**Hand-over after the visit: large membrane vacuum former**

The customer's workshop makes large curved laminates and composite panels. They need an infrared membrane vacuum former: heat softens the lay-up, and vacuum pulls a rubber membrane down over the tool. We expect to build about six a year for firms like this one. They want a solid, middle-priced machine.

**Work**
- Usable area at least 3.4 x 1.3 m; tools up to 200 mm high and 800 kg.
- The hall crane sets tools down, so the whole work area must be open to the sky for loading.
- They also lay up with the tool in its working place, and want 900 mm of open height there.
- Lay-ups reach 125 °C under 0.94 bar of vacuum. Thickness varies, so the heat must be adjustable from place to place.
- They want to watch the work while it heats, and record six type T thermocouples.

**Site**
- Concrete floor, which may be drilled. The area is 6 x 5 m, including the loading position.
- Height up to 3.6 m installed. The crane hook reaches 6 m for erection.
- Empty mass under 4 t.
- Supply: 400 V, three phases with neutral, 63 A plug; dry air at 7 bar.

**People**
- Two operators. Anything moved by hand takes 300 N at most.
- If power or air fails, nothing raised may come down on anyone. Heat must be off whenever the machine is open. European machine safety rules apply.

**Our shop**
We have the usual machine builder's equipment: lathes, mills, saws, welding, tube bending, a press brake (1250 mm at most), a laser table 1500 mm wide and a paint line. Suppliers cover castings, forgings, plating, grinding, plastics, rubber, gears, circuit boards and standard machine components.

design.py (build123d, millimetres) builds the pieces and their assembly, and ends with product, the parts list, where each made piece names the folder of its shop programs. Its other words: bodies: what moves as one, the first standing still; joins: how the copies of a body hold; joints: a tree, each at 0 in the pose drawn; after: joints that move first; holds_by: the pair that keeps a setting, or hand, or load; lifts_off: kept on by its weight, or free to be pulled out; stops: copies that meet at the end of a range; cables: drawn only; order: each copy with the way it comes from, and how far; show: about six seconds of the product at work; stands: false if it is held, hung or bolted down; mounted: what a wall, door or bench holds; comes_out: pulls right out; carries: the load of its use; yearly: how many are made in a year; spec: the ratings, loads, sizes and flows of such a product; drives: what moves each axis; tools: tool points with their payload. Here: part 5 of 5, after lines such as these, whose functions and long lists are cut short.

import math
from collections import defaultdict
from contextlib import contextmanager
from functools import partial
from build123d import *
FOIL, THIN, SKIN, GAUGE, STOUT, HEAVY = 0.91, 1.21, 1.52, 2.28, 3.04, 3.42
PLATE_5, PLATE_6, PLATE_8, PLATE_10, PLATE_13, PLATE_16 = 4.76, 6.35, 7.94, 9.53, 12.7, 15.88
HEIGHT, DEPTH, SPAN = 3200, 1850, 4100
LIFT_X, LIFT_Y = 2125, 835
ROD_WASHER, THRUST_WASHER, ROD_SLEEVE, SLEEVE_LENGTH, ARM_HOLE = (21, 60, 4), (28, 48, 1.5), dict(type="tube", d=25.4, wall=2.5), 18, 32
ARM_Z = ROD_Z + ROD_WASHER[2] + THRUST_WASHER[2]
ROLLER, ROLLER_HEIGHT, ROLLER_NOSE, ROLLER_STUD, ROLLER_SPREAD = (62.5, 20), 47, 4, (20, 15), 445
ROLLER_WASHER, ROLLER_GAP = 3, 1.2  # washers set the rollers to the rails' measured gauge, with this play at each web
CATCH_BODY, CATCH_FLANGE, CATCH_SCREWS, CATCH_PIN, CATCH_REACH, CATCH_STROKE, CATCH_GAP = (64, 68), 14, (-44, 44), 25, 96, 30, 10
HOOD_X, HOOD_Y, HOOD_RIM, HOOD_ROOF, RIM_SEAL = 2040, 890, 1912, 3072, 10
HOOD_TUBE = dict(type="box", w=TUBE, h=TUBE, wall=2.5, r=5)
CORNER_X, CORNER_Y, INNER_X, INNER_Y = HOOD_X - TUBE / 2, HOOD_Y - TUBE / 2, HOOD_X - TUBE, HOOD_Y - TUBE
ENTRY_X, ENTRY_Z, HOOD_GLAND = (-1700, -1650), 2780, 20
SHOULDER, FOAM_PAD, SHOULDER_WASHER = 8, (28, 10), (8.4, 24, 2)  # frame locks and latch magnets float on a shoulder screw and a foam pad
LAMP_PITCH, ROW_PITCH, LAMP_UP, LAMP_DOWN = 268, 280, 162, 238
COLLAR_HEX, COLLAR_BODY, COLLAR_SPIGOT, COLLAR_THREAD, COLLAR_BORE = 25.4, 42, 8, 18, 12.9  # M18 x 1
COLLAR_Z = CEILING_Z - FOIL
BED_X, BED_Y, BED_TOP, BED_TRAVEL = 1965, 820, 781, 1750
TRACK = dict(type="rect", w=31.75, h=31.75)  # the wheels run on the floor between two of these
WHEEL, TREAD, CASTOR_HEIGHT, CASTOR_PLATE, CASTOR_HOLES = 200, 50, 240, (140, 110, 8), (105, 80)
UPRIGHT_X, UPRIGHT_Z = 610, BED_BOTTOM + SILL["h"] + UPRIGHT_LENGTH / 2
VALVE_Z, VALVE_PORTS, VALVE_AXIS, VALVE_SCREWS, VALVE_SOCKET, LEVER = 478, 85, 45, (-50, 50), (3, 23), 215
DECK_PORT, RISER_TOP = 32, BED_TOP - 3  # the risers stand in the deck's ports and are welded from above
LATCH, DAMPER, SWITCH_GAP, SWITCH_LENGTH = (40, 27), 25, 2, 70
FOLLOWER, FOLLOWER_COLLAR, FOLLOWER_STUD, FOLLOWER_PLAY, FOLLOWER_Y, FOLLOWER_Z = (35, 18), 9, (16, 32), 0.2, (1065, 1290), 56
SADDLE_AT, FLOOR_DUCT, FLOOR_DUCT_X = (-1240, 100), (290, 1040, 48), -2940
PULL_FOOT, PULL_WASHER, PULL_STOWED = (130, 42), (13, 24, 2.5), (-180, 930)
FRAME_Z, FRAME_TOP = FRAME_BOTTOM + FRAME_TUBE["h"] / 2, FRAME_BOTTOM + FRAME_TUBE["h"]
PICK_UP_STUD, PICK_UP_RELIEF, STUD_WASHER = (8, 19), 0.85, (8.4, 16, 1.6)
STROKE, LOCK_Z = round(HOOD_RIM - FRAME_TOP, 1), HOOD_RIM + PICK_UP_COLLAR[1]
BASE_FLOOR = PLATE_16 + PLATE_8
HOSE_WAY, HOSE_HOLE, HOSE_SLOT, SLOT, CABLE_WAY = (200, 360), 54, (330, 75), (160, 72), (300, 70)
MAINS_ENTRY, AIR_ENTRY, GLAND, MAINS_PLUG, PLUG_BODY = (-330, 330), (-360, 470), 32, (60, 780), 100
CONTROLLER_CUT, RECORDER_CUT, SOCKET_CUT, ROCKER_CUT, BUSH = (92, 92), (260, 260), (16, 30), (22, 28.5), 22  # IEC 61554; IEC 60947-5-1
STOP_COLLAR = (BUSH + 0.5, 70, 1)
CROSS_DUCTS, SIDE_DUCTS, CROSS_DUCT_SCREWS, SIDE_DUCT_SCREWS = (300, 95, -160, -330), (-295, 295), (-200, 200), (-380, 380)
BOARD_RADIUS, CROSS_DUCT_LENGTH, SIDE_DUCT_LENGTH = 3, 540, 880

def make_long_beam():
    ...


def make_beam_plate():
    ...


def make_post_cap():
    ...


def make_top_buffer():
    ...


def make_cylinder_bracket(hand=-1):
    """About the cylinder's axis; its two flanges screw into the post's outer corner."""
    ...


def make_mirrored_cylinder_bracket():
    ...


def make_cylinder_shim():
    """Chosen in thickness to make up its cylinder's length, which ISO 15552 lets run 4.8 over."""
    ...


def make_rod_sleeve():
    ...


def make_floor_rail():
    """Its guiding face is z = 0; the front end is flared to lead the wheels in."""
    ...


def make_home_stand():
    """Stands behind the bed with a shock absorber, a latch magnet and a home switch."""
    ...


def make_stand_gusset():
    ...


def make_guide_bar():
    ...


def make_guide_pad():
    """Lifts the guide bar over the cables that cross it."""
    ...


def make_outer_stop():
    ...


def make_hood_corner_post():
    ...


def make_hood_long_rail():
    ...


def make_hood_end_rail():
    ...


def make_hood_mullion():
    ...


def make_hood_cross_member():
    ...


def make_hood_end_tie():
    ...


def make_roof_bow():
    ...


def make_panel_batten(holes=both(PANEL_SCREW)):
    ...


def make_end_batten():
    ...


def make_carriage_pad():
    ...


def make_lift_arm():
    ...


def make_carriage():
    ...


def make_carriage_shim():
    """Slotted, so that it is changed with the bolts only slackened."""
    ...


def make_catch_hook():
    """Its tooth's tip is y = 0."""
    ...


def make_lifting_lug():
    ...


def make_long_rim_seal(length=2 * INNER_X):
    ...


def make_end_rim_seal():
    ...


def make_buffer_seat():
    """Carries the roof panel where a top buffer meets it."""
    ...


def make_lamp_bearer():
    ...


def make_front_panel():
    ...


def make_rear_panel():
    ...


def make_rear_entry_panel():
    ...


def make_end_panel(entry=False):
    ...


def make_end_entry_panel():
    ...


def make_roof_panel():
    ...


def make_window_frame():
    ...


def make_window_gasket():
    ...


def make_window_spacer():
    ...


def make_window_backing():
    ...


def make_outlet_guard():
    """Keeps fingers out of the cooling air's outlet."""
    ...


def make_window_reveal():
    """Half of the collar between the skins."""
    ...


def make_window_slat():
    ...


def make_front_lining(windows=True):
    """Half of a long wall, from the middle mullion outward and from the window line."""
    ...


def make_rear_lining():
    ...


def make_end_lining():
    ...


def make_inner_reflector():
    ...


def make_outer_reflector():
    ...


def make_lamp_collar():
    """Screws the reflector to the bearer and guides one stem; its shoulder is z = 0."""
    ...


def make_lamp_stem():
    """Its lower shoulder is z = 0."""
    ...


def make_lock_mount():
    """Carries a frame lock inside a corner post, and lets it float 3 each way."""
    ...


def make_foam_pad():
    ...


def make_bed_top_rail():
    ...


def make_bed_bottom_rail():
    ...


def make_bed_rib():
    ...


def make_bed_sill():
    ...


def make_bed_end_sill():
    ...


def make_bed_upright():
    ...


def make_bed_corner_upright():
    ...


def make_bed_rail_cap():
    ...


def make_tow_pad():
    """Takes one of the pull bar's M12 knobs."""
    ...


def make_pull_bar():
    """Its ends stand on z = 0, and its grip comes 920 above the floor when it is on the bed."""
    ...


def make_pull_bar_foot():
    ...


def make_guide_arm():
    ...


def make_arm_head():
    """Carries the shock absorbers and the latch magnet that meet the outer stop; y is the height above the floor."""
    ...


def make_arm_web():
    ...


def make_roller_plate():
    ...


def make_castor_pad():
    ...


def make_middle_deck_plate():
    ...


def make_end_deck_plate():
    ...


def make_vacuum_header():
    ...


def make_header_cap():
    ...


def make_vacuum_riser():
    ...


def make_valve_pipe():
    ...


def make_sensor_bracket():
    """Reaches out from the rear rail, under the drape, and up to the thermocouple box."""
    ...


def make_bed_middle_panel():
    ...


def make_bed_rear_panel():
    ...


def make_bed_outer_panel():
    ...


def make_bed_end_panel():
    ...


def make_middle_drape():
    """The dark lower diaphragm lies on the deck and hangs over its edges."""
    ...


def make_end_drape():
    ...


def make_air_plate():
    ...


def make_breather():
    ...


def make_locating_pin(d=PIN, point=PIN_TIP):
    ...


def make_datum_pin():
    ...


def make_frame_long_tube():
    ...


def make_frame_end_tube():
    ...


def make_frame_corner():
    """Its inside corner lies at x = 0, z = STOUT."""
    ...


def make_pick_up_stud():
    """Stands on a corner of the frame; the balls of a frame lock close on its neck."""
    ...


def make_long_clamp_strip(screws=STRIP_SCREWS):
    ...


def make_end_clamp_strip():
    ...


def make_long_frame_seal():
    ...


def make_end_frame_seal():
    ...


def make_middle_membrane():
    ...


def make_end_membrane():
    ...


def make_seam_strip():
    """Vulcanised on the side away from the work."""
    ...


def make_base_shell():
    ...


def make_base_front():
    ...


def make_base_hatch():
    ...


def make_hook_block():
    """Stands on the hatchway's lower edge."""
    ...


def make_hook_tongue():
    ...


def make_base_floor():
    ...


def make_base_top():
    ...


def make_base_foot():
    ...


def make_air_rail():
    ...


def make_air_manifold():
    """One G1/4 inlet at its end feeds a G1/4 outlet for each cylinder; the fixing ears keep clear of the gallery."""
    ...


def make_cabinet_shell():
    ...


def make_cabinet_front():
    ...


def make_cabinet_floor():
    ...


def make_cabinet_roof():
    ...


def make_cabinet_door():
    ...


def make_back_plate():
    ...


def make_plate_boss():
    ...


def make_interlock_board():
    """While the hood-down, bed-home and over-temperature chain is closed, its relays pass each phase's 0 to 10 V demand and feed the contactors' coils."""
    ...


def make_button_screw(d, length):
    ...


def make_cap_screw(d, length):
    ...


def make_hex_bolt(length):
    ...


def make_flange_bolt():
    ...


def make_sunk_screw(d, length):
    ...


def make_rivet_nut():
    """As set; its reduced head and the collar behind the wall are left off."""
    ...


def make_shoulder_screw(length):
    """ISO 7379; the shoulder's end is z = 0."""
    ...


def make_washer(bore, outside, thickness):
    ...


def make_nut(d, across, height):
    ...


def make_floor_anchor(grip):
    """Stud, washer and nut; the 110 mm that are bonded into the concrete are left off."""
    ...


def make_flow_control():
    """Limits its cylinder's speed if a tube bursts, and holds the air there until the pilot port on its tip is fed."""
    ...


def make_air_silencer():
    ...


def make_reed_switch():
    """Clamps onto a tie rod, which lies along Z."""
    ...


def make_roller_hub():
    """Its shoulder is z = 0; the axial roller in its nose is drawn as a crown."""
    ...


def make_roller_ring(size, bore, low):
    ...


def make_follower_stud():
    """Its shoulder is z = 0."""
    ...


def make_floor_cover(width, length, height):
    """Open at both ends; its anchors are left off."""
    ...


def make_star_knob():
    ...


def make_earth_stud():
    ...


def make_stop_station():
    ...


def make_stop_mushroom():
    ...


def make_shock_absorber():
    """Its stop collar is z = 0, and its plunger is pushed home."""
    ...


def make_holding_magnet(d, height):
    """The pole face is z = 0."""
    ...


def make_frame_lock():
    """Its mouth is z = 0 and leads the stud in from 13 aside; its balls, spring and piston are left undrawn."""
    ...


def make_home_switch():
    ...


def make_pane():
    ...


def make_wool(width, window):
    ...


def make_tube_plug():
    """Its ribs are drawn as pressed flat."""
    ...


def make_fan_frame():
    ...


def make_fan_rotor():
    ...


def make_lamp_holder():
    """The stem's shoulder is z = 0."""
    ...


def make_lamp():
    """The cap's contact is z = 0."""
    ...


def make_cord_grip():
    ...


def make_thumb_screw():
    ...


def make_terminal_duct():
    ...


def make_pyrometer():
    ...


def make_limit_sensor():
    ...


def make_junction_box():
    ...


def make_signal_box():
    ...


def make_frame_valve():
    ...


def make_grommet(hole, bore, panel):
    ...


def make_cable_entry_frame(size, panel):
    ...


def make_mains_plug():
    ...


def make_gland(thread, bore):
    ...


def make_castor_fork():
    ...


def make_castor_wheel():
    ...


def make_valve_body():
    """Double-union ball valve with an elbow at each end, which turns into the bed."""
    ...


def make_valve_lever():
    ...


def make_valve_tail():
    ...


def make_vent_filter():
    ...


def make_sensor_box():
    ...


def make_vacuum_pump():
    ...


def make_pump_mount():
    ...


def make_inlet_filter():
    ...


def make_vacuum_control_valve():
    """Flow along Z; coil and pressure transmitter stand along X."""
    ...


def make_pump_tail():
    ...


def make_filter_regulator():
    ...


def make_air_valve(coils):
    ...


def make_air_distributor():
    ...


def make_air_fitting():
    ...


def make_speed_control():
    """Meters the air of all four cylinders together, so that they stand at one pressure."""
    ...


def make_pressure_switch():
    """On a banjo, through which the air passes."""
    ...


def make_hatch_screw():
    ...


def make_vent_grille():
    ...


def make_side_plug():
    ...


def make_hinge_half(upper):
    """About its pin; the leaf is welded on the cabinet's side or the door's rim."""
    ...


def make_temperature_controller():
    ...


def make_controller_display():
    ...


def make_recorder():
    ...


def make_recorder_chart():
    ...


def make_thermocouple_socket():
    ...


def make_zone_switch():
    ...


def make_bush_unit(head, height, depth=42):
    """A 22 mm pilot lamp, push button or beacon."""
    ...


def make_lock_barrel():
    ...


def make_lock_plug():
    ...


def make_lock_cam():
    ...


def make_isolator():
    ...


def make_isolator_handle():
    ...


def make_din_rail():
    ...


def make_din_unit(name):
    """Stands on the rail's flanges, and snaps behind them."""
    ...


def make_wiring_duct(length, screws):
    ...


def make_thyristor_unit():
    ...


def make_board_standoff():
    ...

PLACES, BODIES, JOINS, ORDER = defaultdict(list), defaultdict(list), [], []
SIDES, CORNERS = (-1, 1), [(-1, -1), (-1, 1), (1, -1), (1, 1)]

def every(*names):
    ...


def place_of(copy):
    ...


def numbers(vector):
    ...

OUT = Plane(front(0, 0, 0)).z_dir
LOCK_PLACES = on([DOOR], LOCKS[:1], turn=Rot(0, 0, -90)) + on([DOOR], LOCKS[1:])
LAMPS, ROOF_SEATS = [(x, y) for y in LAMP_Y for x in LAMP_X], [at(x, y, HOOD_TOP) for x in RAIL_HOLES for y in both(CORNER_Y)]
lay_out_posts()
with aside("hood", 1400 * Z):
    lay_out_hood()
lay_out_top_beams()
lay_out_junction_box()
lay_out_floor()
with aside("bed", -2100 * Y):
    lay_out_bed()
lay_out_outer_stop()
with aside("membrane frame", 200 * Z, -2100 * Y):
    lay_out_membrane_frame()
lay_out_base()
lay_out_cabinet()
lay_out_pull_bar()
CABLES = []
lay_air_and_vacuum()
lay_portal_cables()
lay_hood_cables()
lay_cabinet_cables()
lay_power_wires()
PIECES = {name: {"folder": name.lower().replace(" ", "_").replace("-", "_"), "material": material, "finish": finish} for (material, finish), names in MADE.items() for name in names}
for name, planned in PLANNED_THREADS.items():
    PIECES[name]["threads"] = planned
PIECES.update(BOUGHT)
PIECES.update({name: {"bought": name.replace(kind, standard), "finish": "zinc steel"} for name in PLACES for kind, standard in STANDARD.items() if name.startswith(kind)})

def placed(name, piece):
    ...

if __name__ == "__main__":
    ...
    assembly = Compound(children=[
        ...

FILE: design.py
        *placed("Flow control", make_flow_control()),  # Flow control
        *placed("Air silencer", make_air_silencer()),  # Air silencer
        *placed("Cylinder shim", make_cylinder_shim()),  # Cylinder shim
        *placed("Cylinder bracket", make_cylinder_bracket()),  # Cylinder bracket
        *placed("Cap screw M10x20", make_cap_screw(10, 20)),  # Cap screw M10x20
        *placed("Reed switch", make_reed_switch()),  # Reed switch
        *placed("Button screw M8x20", make_button_screw(8, 20)),  # Button screw M8x20
        *placed("Button screw M8x12", make_button_screw(8, 12)),  # Button screw M8x12
        *placed("Rod washer", make_washer(*ROD_WASHER)),  # Rod washer
        *placed("Rod sleeve", make_rod_sleeve()),  # Rod sleeve
        *placed("Thrust washer", make_washer(*THRUST_WASHER)),  # Thrust washer
        *placed("Mirrored cylinder bracket", make_mirrored_cylinder_bracket()),  # Mirrored cylinder bracket
        *placed("Stop station", make_stop_station()),  # Stop station
        *placed("Stop mushroom", make_stop_mushroom()),  # Stop mushroom
        *placed("Button screw M4x10", make_button_screw(4, 10)),  # Button screw M4x10
        *placed("Hood corner post", make_hood_corner_post()),  # Hood corner post
        *placed("Hood long rail", make_hood_long_rail()),  # Hood long rail
        *placed("Hood end rail", make_hood_end_rail()),  # Hood end rail
        *placed("Hood mullion", make_hood_mullion()),  # Hood mullion
        *placed("Hood cross member", make_hood_cross_member()),  # Hood cross member
        *placed("Hood end tie", make_hood_end_tie()),  # Hood end tie
        *placed("Roof bow", make_roof_bow()),  # Roof bow
        *placed("Buffer seat", make_buffer_seat()),  # Buffer seat
        *placed("Lamp bearer", make_lamp_bearer()),  # Lamp bearer
        *placed("Panel batten", make_panel_batten()),  # Panel batten
        *placed("End batten", make_end_batten()),  # End batten
        *placed("Carriage pad", make_carriage_pad()),  # Carriage pad
        *placed("Lift arm", make_lift_arm()),  # Lift arm
        *placed("Catch hook", make_catch_hook()),  # Catch hook
        *placed("Lifting lug", make_lifting_lug()),  # Lifting lug
        *placed("Earth stud", make_earth_stud()),  # Earth stud
        *placed("Rivet nut", make_rivet_nut()),  # Rivet nut
        *placed("Terminal duct", make_terminal_duct()),  # Terminal duct
        *placed("Frame valve", make_frame_valve()),  # Frame valve
        *placed("Signal box", make_signal_box()),  # Signal box
        *placed("Button screw M5x12", make_button_screw(5, 12)),  # Button screw M5x12
        *placed("Front panel", make_front_panel()),  # Front panel
        *placed("Window backing", make_window_backing()),  # Window backing
        *placed("Window reveal", make_window_reveal()),  # Window reveal
        *placed("Window spacer", make_window_spacer()),  # Window spacer
        *placed("Window gasket", make_window_gasket()),  # Window gasket
        *placed("Window pane", make_pane()),  # Window pane
        *placed("Window frame", make_window_frame()),  # Window frame
        *placed("Button screw M5x20", make_button_screw(5, 20)),  # Button screw M5x20
        *placed("End panel", make_end_panel()),  # End panel
        *placed("Window slat", make_window_slat()),  # Window slat
        *placed("End entry panel", make_end_entry_panel()),  # End entry panel
        *placed("Outlet guard", make_outlet_guard()),  # Outlet guard
        *placed("Button screw M5x10", make_button_screw(5, 10)),  # Button screw M5x10
        *placed("Rear entry panel", make_rear_entry_panel()),  # Rear entry panel
        *placed("Rear panel", make_rear_panel()),  # Rear panel
        *placed("Hood gland", make_gland(HOOD_GLAND, 13)),  # Hood gland
        *placed("Hood gland nut", make_nut(HOOD_GLAND, 26, 6)),  # Hood gland nut
        *placed("Window insulation", make_wool(930, window=True)),  # Window insulation
        *placed("Front lining", make_front_lining()),  # Front lining
        *placed("Rear insulation", make_wool(930, window=False)),  # Rear insulation
        *placed("Rear lining", make_rear_lining()),  # Rear lining
        *placed("End insulation", make_wool(1450, window=True)),  # End insulation
        *placed("End lining", make_end_lining()),  # End lining
        *placed("Inner reflector", make_inner_reflector()),  # Inner reflector
        *placed("Outer reflector", make_outer_reflector()),  # Outer reflector
        *placed("Lamp collar", make_lamp_collar()),  # Lamp collar
        *placed("Lamp stem", make_lamp_stem()),  # Lamp stem
        *placed("Lamp holder", make_lamp_holder()),  # Lamp holder
        *placed("Cord grip", make_cord_grip()),  # Cord grip
        *placed("Lamp", make_lamp()),  # Lamp
        *placed("Thumb screw", make_thumb_screw()),  # Thumb screw
        *placed("Pyrometer", make_pyrometer()),  # Pyrometer
        *placed("Limit sensor", make_limit_sensor()),  # Limit sensor
        *placed("Sensor nut", make_nut(COLLAR_THREAD, 24, 4)),  # Sensor nut
        *placed("Lock mount", make_lock_mount()),  # Lock mount
        *placed("Foam pad", make_foam_pad()),  # Foam pad
        *placed("Frame lock", make_frame_lock()),  # Frame lock
        *placed("Shoulder washer", make_washer(*SHOULDER_WASHER)),  # Shoulder washer
        *placed("Long shoulder screw", make_shoulder_screw(40)),  # Long shoulder screw
        *placed("Button screw M6x16", make_button_screw(6, 16)),  # Button screw M6x16
        *placed("Lead grommet", make_grommet(16, 11, HOOD_TUBE["wall"])),  # Lead grommet
        *placed("Carriage shim", make_carriage_shim()),  # Carriage shim
        *placed("Carriage", make_carriage()),  # Carriage
        *placed("Roller washer", make_washer(21, 37, ROLLER_WASHER)),  # Roller washer
        *placed("Roller hub", make_roller_hub()),  # Roller hub
        *placed("Roller ring", make_roller_ring(ROLLER, 30, ROLLER_HEIGHT - ROLLER_NOSE - ROLLER[1])),  # Roller ring
        *placed("Flange bolt", make_flange_bolt()),  # Flange bolt
        *placed("Tube plug", make_tube_plug()),  # Tube plug
        *placed("Roof panel", make_roof_panel()),  # Roof panel
        *placed("Fan frame", make_fan_frame()),  # Fan frame
        *placed("Fan rotor", make_fan_rotor()),  # Fan rotor
        *placed("Button screw M5x16", make_button_screw(5, 16)),  # Button screw M5x16
        *placed("Lock nut M5", make_nut(5, 8, 6.2)),  # Lock nut M5
        *placed("Long rim seal", make_long_rim_seal()),  # Long rim seal
        *placed("End rim seal", make_end_rim_seal()),  # End rim seal
        *placed("Rod nut", make_nut(20, 30, 10)),  # Rod nut
        *placed("Long beam", make_long_beam()),  # Long beam
        *placed("Beam plate", make_beam_plate()),  # Beam plate
        *placed("Post cap", make_post_cap()),  # Post cap
        *placed("Top buffer", make_top_buffer()),  # Top buffer
        *placed("Hex bolt M10x20", make_hex_bolt(20)),  # Hex bolt M10x20
        *placed("Junction box", make_junction_box()),  # Junction box
        *placed("Floor rail", make_floor_rail()),  # Floor rail
        *placed("Rail anchor", make_floor_anchor(TRACK["h"])),  # Rail anchor
        *placed("Home stand", make_home_stand()),  # Home stand
        *placed("Stand gusset", make_stand_gusset()),  # Stand gusset
        *placed("Stand anchor", make_floor_anchor(PLATE_10)),  # Stand anchor
        *placed("Shock absorber", make_shock_absorber()),  # Shock absorber
        *placed("Absorber nut", make_nut(DAMPER, 32, 8)),  # Absorber nut
        *placed("Home switch", make_home_switch()),  # Home switch
        *placed("Latch magnet", make_holding_magnet(*LATCH)),  # Latch magnet
        *placed("Shoulder screw", make_shoulder_screw(20)),  # Shoulder screw
        *placed("Guide pad", make_guide_pad()),  # Guide pad
        *placed("Guide bar", make_guide_bar()),  # Guide bar
        *placed("Guide anchor", make_sunk_screw(10, PLATE_16 + TRACK["h"])),  # Guide anchor
        *placed("Hose saddle", make_floor_cover(94, 40, 44)),  # Hose saddle
        *placed("Floor duct", make_floor_cover(*FLOOR_DUCT)),  # Floor duct
        *placed("Bed bottom rail", make_bed_bottom_rail()),  # Bed bottom rail
        *placed("Bed rail cap", make_bed_rail_cap()),  # Bed rail cap
        *placed("Bed sill", make_bed_sill()),  # Bed sill
        *placed("Bed end sill", make_bed_end_sill()),  # Bed end sill
        *placed("Bed upright", make_bed_upright()),  # Bed upright
        *placed("Bed corner upright", make_bed_corner_upright()),  # Bed corner upright
        *placed("Bed top rail", make_bed_top_rail()),  # Bed top rail
        *placed("Bed rib", make_bed_rib()),  # Bed rib
        *placed("Middle deck plate", make_middle_deck_plate()),  # Middle deck plate
        *placed("End deck plate", make_end_deck_plate()),  # End deck plate
        *placed("Vacuum riser", make_vacuum_riser()),  # Vacuum riser
        *placed("Vacuum header", make_vacuum_header()),  # Vacuum header
        *placed("Header cap", make_header_cap()),  # Header cap
        *placed("Valve pipe", make_valve_pipe()),  # Valve pipe
        *placed("Castor pad", make_castor_pad()),  # Castor pad
        *placed("Tow pad", make_tow_pad()),  # Tow pad
        *placed("Sensor bracket", make_sensor_bracket()),  # Sensor bracket
        *placed("Guide arm", make_guide_arm()),  # Guide arm
        *placed("Arm web", make_arm_web()),  # Arm web
        *placed("Arm head", make_arm_head()),  # Arm head
        *placed("Roller plate", make_roller_plate()),  # Roller plate
        *placed("Castor fork", make_castor_fork()),  # Castor fork
        *placed("Castor wheel", make_castor_wheel()),  # Castor wheel
        *placed("Follower stud", make_follower_stud()),  # Follower stud
        *placed("Follower ring", make_roller_ring(FOLLOWER, 20, FOLLOWER_COLLAR)),  # Follower ring
        *placed("Follower nut", make_nut(16, 24, 14.8)),  # Follower nut
        *placed("Bed middle panel", make_bed_middle_panel()),  # Bed middle panel
        *placed("Bed rear panel", make_bed_rear_panel()),  # Bed rear panel
        *placed("Bed end panel", make_bed_end_panel()),  # Bed end panel
        *placed("Bed outer panel", make_bed_outer_panel()),  # Bed outer panel
        *placed("Valve body", make_valve_body()),  # Valve body
        *placed("Valve lever", make_valve_lever()),  # Valve lever
        *placed("Valve tail", make_valve_tail()),  # Valve tail
        *placed("Vent filter", make_vent_filter()),  # Vent filter
        *placed("Middle drape", make_middle_drape()),  # Middle drape
        *placed("End drape", make_end_drape()),  # End drape
        *placed("Datum pin", make_datum_pin()),  # Datum pin
        *placed("Locating pin", make_locating_pin()),  # Locating pin
        *placed("Air plate", make_air_plate()),  # Air plate
        *placed("Breather", make_breather()),  # Breather
        *placed("Thermocouple box", make_sensor_box()),  # Thermocouple box
        *placed("Outer stop", make_outer_stop()),  # Outer stop
        *placed("Frame long tube", make_frame_long_tube()),  # Frame long tube
        *placed("Frame end tube", make_frame_end_tube()),  # Frame end tube
        *placed("Pick-up stud", make_pick_up_stud()),  # Pick-up stud
        *placed("Stud washer", make_washer(*STUD_WASHER)),  # Stud washer
        *placed("Lock nut M8", make_nut(8, 13, 9.2)),  # Lock nut M8
        *placed("Frame corner", make_frame_corner()),  # Frame corner
        *placed("Middle membrane", make_middle_membrane()),  # Middle membrane
        *placed("End membrane", make_end_membrane()),  # End membrane
        *placed("Seam strip", make_seam_strip()),  # Seam strip
        *placed("Long clamp strip", make_long_clamp_strip()),  # Long clamp strip
        *placed("Sunk screw M4x12", make_sunk_screw(4, 12)),  # Sunk screw M4x12
        *placed("End clamp strip", make_end_clamp_strip()),  # End clamp strip
        *placed("Long frame seal", make_long_frame_seal()),  # Long frame seal
        *placed("End frame seal", make_end_frame_seal()),  # End frame seal
        *placed("Base foot", make_base_foot()),  # Base foot
        *placed("Base floor", make_base_floor()),  # Base floor
        *placed("Base shell", make_base_shell()),  # Base shell
        *placed("Air rail", make_air_rail()),  # Air rail
        *placed("Base front", make_base_front()),  # Base front
        *placed("Plate boss", make_plate_boss()),  # Plate boss
        *placed("Base top", make_base_top()),  # Base top
        *placed("Base anchor", make_floor_anchor(BASE_FLOOR)),  # Base anchor
        *placed("Mains gland", make_gland(GLAND, 23)),  # Mains gland
        *placed("Gland nut", make_nut(GLAND, 40, 7)),  # Gland nut
        *placed("Base grommet", make_grommet(25, 14, GAUGE)),  # Base grommet
        *placed("Filter regulator", make_filter_regulator()),  # Filter regulator
        *placed("Lift valve", make_air_valve(coils=2)),  # Lift valve
        *placed("Release valve", make_air_valve(coils=1)),  # Release valve
        *placed("Air manifold", make_air_manifold()),  # Air manifold
        *placed("Air distributor", make_air_distributor()),  # Air distributor
        *placed("Pressure switch", make_pressure_switch()),  # Pressure switch
        *placed("Air fitting", make_air_fitting()),  # Air fitting
        *placed("Speed control", make_speed_control()),  # Speed control
        *placed("Pump mount", make_pump_mount()),  # Pump mount
        *placed("Vacuum pump", make_vacuum_pump()),  # Vacuum pump
        *placed("Inlet filter", make_inlet_filter()),  # Inlet filter
        *placed("Vacuum control valve", make_vacuum_control_valve()),  # Vacuum control valve
        *placed("Pump tail", make_pump_tail()),  # Pump tail
        *placed("Cap screw M8x16", make_cap_screw(8, 16)),  # Cap screw M8x16
        *placed("Vent grille", make_vent_grille()),  # Vent grille
        *placed("Hose grommet", make_grommet(HOSE_HOLE, 42, GAUGE)),  # Hose grommet
        *placed("Cable entry frame", make_cable_entry_frame(SLOT, GAUGE)),  # Cable entry frame
        *placed("Mains plug", make_mains_plug()),  # Mains plug
        *placed("Base hatch", make_base_hatch()),  # Base hatch
        *placed("Hook block", make_hook_block()),  # Hook block
        *placed("Hook tongue", make_hook_tongue()),  # Hook tongue
        *placed("Hatch screw", make_hatch_screw()),  # Hatch screw
        *placed("Cabinet floor", make_cabinet_floor()),  # Cabinet floor
        *placed("Cabinet shell", make_cabinet_shell()),  # Cabinet shell
        *placed("Cabinet front", make_cabinet_front()),  # Cabinet front
        *placed("Cabinet roof", make_cabinet_roof()),  # Cabinet roof
        *placed("Hinge pin", make_hinge_half(upper=False)),  # Hinge pin
        *placed("Cable way frame", make_cable_entry_frame(CABLE_WAY, GAUGE + STOUT)),  # Cable way frame
        *placed("Back plate", make_back_plate()),  # Back plate
        *placed("DIN rail", make_din_rail()),  # DIN rail
        *placed("Cross duct", make_wiring_duct(CROSS_DUCT_LENGTH, CROSS_DUCT_SCREWS)),  # Cross duct
        *placed("Side duct", make_wiring_duct(SIDE_DUCT_LENGTH, SIDE_DUCT_SCREWS)),  # Side duct
        *placed("Thyristor unit", make_thyristor_unit()),  # Thyristor unit
        *placed("Distribution block", make_din_unit("Distribution block")),  # Distribution block
        *placed("Power supply", make_din_unit("Power supply")),  # Power supply
        *placed("Safety relay", make_din_unit("Safety relay")),  # Safety relay
        *placed("Process controller", make_din_unit("Process controller")),  # Process controller
        *placed("Zone fuse bank", make_din_unit("Zone fuse bank")),  # Zone fuse bank
        *placed("Limit contactor", make_din_unit("Limit contactor")),  # Limit contactor
        *placed("Lamp breaker", make_din_unit("Lamp breaker")),  # Lamp breaker
        *placed("Pump starter", make_din_unit("Pump starter")),  # Pump starter
        *placed("Control breaker", make_din_unit("Control breaker")),  # Control breaker
        *placed("Fan relay", make_din_unit("Fan relay")),  # Fan relay
        *placed("Power terminals", make_din_unit("Power terminals")),  # Power terminals
        *placed("Terminal row", make_din_unit("Terminal row")),  # Terminal row
        *placed("Board standoff", make_board_standoff()),  # Board standoff
        *placed("Interlock board", make_interlock_board()),  # Interlock board
        *placed("Cap screw M3x6", make_cap_screw(3, 6)),  # Cap screw M3x6
        *placed("Beacon", make_bush_unit(52, 38)),  # Beacon
        *placed("Panel nut", make_nut(BUSH, 27, 6)),  # Panel nut
        *placed("Side plug", make_side_plug()),  # Side plug

        *placed("Cabinet door", make_cabinet_door()),  # Cabinet door
        *placed("Hinge socket", make_hinge_half(upper=True)),  # Hinge socket
        *placed("Temperature controller", make_temperature_controller()),  # Temperature controller
        *placed("Controller display", make_controller_display()),  # Controller display
        *placed("Chart recorder", make_recorder()),  # Chart recorder
        *placed("Recorder chart", make_recorder_chart()),  # Recorder chart
        *placed("Thermocouple socket", make_thermocouple_socket()),  # Thermocouple socket
        *placed("Zone switch", make_zone_switch()),  # Zone switch
        *placed("Stop collar", make_washer(*STOP_COLLAR)),  # Stop collar
        *placed("Pilot lamp", make_bush_unit(30, 14)),  # Pilot lamp
        *placed("Push button", make_bush_unit(29, 11)),  # Push button
        *placed("Door stop button", make_bush_unit(40, 28)),  # Door stop button
        *placed("Lock barrel", make_lock_barrel()),  # Lock barrel
        *placed("Lock plug", make_lock_plug()),  # Lock plug
        *placed("Lock cam", make_lock_cam()),  # Lock cam
        *placed("Isolator", make_isolator()),  # Isolator
        *placed("Isolator handle", make_isolator_handle()),  # Isolator handle
        *placed("Pull bar", make_pull_bar()),  # Pull bar
        *placed("Pull bar foot", make_pull_bar_foot()),  # Pull bar foot
        *placed("Knob washer", make_washer(*PULL_WASHER)),  # Knob washer
        *placed("Star knob", make_star_knob()),  # Star knob
    ])

WHEELS, LAMP_NUMBERS = range(1, len(PLACES["Castor wheel"]) + 1), range(1, len(LAMPS) + 1)
CATCHES = range(1, len(CORNERS) + 1)
RELEASED = {f"catch {k}": CATCH_STROKE for k in CATCHES}
ENGAGED = dict.fromkeys(RELEASED, 0)


def rolled(distance):
    return {"bed": distance, **{f"wheel {k}": round(-math.degrees(2 * distance / WHEEL)) for k in WHEELS}}


def idlers(body, on_body, ring):
    return [{"name": f"{body} {k}", "type": "hinge", "on": on_body, "moves": f"{body} {k}", "at": numbers(place.position), "axis": numbers(Plane(place).z_dir)}
            for k, place in enumerate(PLACES[ring], 1)]


product = {
    "name": "Four-post infrared membrane vacuum former",
    "yearly": 6,
    "pieces": PIECES,
    "bodies": dict(BODIES),
    "joins": JOINS,
    "joints": [
        {"name": "lift", "type": "slide", "on": "portal", "moves": "hood", "at": [LIFT_X, LIFT_Y, ARM_Z], "axis": [0, 0, 1], "range": [-STROKE, 0],
         "after": {**RELEASED, "membrane": STROKE}},
        {"name": "bed", "type": "slide", "on": "portal", "moves": "bed", "at": [0, 0, BED_TOP], "axis": [0, -1, 0], "range": [0, BED_TRAVEL], "lifts_off": True,
         "after": {"membrane": STROKE}},
        # At 0 the frame lies on the bed, a whole stroke under the hood; at the other end its studs are in the hood's locks
        {"name": "membrane", "type": "slide", "on": "hood", "moves": "membrane frame", "at": [CORNER_X, CORNER_Y, FRAME_Z], "axis": [0, 0, 1], "range": [0, STROKE],
         "lifts_off": True, "comes_out": True},
        *idlers("roller", "hood", "Roller ring"), *idlers("follower", "bed", "Follower ring"),
        *[{"name": f"catch {k}", "type": "slide", "on": "portal", "moves": f"catch {k}", "at": numbers(place_of(f"Catch pin-{k}").position), "axis": [sx, 0, 0], "range": [0, CATCH_STROKE]}
          for k, (sx, _) in enumerate(CORNERS, 1)],
        *[{"name": f"wheel {k}", "type": "hinge", "on": "bed", "moves": f"wheel {k}", "at": numbers(place_of(f"Castor wheel-{k}").position), "axis": [1, 0, 0]} for k in WHEELS],
        *[{"name": lever, "type": "hinge", "on": "bed", "moves": lever, "at": [sx * UPRIGHT_X, -BED_Y - VALVE_AXIS, VALVE_Z], "axis": [0, 1, 0], "range": [0, 90],
           "holds_by": [f"Valve body-{k}", f"Valve lever-{k}"]} for k, sx, lever in ((1, -1, "vacuum lever"), (2, 1, "vent lever"))],
        *[{"name": f"lamp {k}", "type": "slide", "on": "hood", "moves": f"lamp {k}", "at": [*LAMPS[k - 1], COLLAR_Z], "axis": [0, 0, 1], "range": [-LAMP_DOWN, LAMP_UP],
           "holds_by": [f"Thumb screw-{k}", f"Lamp stem-{k}"]} for k in LAMP_NUMBERS],
        {"name": "door", "type": "hinge", "on": "portal", "moves": "door", "at": numbers(place_of("Hinge pin-1").position), "axis": [0, 0, -1], "range": [0, 211],
         "lifts_off": True},
        *[{"name": f"lock {k}", "type": "hinge", "on": "door", "moves": f"lock {k}", "at": numbers(lock.position), "axis": numbers(OUT), "range": [0, 90],
           "holds_by": [f"Lock barrel-{k}", f"Lock plug-{k}"]} for k, lock in enumerate(LOCK_PLACES, 1)]],
    "stops": [
        {"joint": "lift", "at": 0, "between": ["Roof panel-1", "Top buffer-1"]},
        # The hood's rim bears on the frame as the locks meet their studs' collars, and its 8 kN squeeze the seal by about 30%; rim, pads and seal are drawn free
        {"joint": "lift", "at": -STROKE, "between": ["Long frame seal-1", "Middle drape-1"]},
        {"joint": "bed", "at": 0, "between": ["Bed bottom rail-1", "Shock absorber-1"]},
        {"joint": "bed", "at": BED_TRAVEL, "between": ["Shock absorber-3", "Outer stop-1"]},
        {"joint": "membrane", "at": 0, "between": ["Long frame seal-1", "Middle drape-1"]},
        {"joint": "membrane", "at": STROKE, "between": ["Pick-up stud-1", "Frame lock-1"]},
        *[{"joint": f"lamp {k}", "at": end, "between": [f"{name}-{k}", f"Lamp collar-{k}"]} for k in LAMP_NUMBERS for end, name in ((-LAMP_DOWN, "Cord grip"), (LAMP_UP, "Lamp holder"))]],
    # Four cylinders of 3519 N at 7 bar, rated at 70% of their thrust; the hood comes down by its weight, against the speed control
    # The lift's brake is no friction brake: blocking valves trap the air anywhere in the stroke, and four pins stand under the raised hood's hooks
    "drives": [{"joint": "lift", "by": ["Cylinder barrel-4", "Piston rod-4"], "rated": 9850, "peak": 14070, "speed": 50, "brake": True},
               *[{"joint": f"catch {k}", "by": [f"Catch cylinder-{k}", f"Catch pin-{k}"], "rated": 650, "peak": 950, "speed": 100} for k in CATCHES]],
    "tools": [{"on": "Middle deck plate-1", "at": [0, 0, BED_TOP], "payload_kg": 800}, {"on": "Hood cross member-2", "at": [0, 0, HOOD_RIM], "payload_kg": 75}],
    "stands": False,
    "mounted": every("Foot plate", "Floor rail", "Home stand", "Guide pad", "Outer stop", "Hose saddle", "Floor duct", "Base foot"),
    "carries": [{"on": every("Middle deck plate", "End deck plate"), "newtons": 7850}],
    # 400 V, three phases, neutral and earth, 63 A, all in 16 mm2: plug, gland, power terminals, isolator, distribution block
    #   lamps, 3 x 230 V 39 A: lamp breaker with its 30 mA trip, two limit contactors in series, thyristor units, fuse banks with zone relays, power cable, junction box,
    #     terminal ducts, three-core flexes whose earth core bonds each holder's cap and stem. The contactors are open whenever the hood is off its lower reed switch
    #   pump, 400 V 2.6 A: pump starter and pump cable. Fans, 230 V 1.1 A: control breaker; the base fan by its cable; the roof fans by the fan relay and the power cable,
    #     only while the work cools
    #   neutral: the lamps' by the lamp breaker and the terminal row's bar; the power supply's and the fans' straight from the distribution block, by cores of their own
    #   earth: a stud each on the cabinet, door, base and hood, a screw on the front left post, and a core in every mains cable
    # 24 V 10 A from the power supply: safety relay, process controller, interlock board, and the door's instruments by the door loom
    #   lift valve, release valve and vacuum valve: controller outputs behind the safety relay, each by its own cable; the hood moves only while a button is held
    #   each move starts by feeding the cylinders: the pressure switch closes at 5 bar, enough for hood and frame (4.3 bar), and the safety relay sets the release valve
    #     and keeps it set for as long as the button is held, as the pressure falls under the switch's once the hood moves;
    #     the hood then moves only while all four catch switches report their pins withdrawn, and the beacon burns until all four are out again under the raised hood
    #   light curtains and catch switches: a cable to each post. A broken beam centres the lift valve and vents the release air; the hood then stands within 25 mm
    #   pyrometers, limit sensors, frame valve and lock switches: signal box and signal cable. The limit sensors look at the membrane, and their contacts lie in the board's chain
    #   the frame valve changes over only while the hood is down; the hood rises only with all four locked or all four open
    #     the controller keeps that choice through a power cut, so locks that left the frame on the bed are open again before they meet its studs
    #   the hood comes down only while both home switches report the bed, and the home magnets let go only under the raised hood with its catch pins out
    #   latch magnets, home switches, pressure switch and reed switches: their own cables. Thermocouples: jack box on the bed, trailing cable, controllers and recorder
    #   stop stations and door stop: safety relay, which drops both contactors, centres the lift valve and vents the release air
    # Air, 7 bar: filter regulator, lift valve, speed control set to 50 mm/s each way, pressure switch, manifold, four blocking valves, four cylinders, exhaust throttles
    #   the needles on the cylinders only limit a runaway, at 100 mm/s, and the exhaust throttles stand open
    #   from the lift valve's supply gallery: release valve, distributor, the blocking valves' pilots, four drop catches; and frame valve, four frame locks
    "cables": CABLES,
    "order": ORDER,
    "show": [{"move": RELEASED, "seconds": 0.2}, {"move": {"lift": -STROKE, "membrane": STROKE}, "seconds": 0.8}, {"move": {"lift": 0}, "seconds": 0.8}, {"move": ENGAGED, "seconds": 0.2},
             {"move": rolled(BED_TRAVEL), "seconds": 0.9}, {"move": rolled(0), "seconds": 0.9}, {"move": RELEASED, "seconds": 0.2},
             {"move": {"lift": -STROKE, "vent lever": 90}, "seconds": 0.8}, {"light": True, "seconds": 0.6}, {"move": {"vacuum lever": 90, "vent lever": 0}, "seconds": 0.4},
             {"move": {"lift": 0}, "seconds": 0.8}, {"move": ENGAGED, "seconds": 0.2}],
    "spec": {"grams": 3300000, "volts": 400, "watts": 28000, "size": [None, None, HEIGHT], "mates": [["Air manifold-1", "G1/4"]],
             "work": [{"drive": "lift", "by": "fluid", "out": "lift", "travel": STROKE, "newtons": 740, "rated": 14070}],
             "flows": [{"of": "air", "bar": 0.94, "in": [0, 0, RISER_TOP - 5], "out": [-UPRIGHT_X - VALVE_PORTS, 55 - BED_Y, VALVE_Z], "bore": 20,
                        "open": {"vacuum lever": 0, "vent lever": 90}, "shut": {"vacuum lever": 90, "vent lever": 90}}]}}
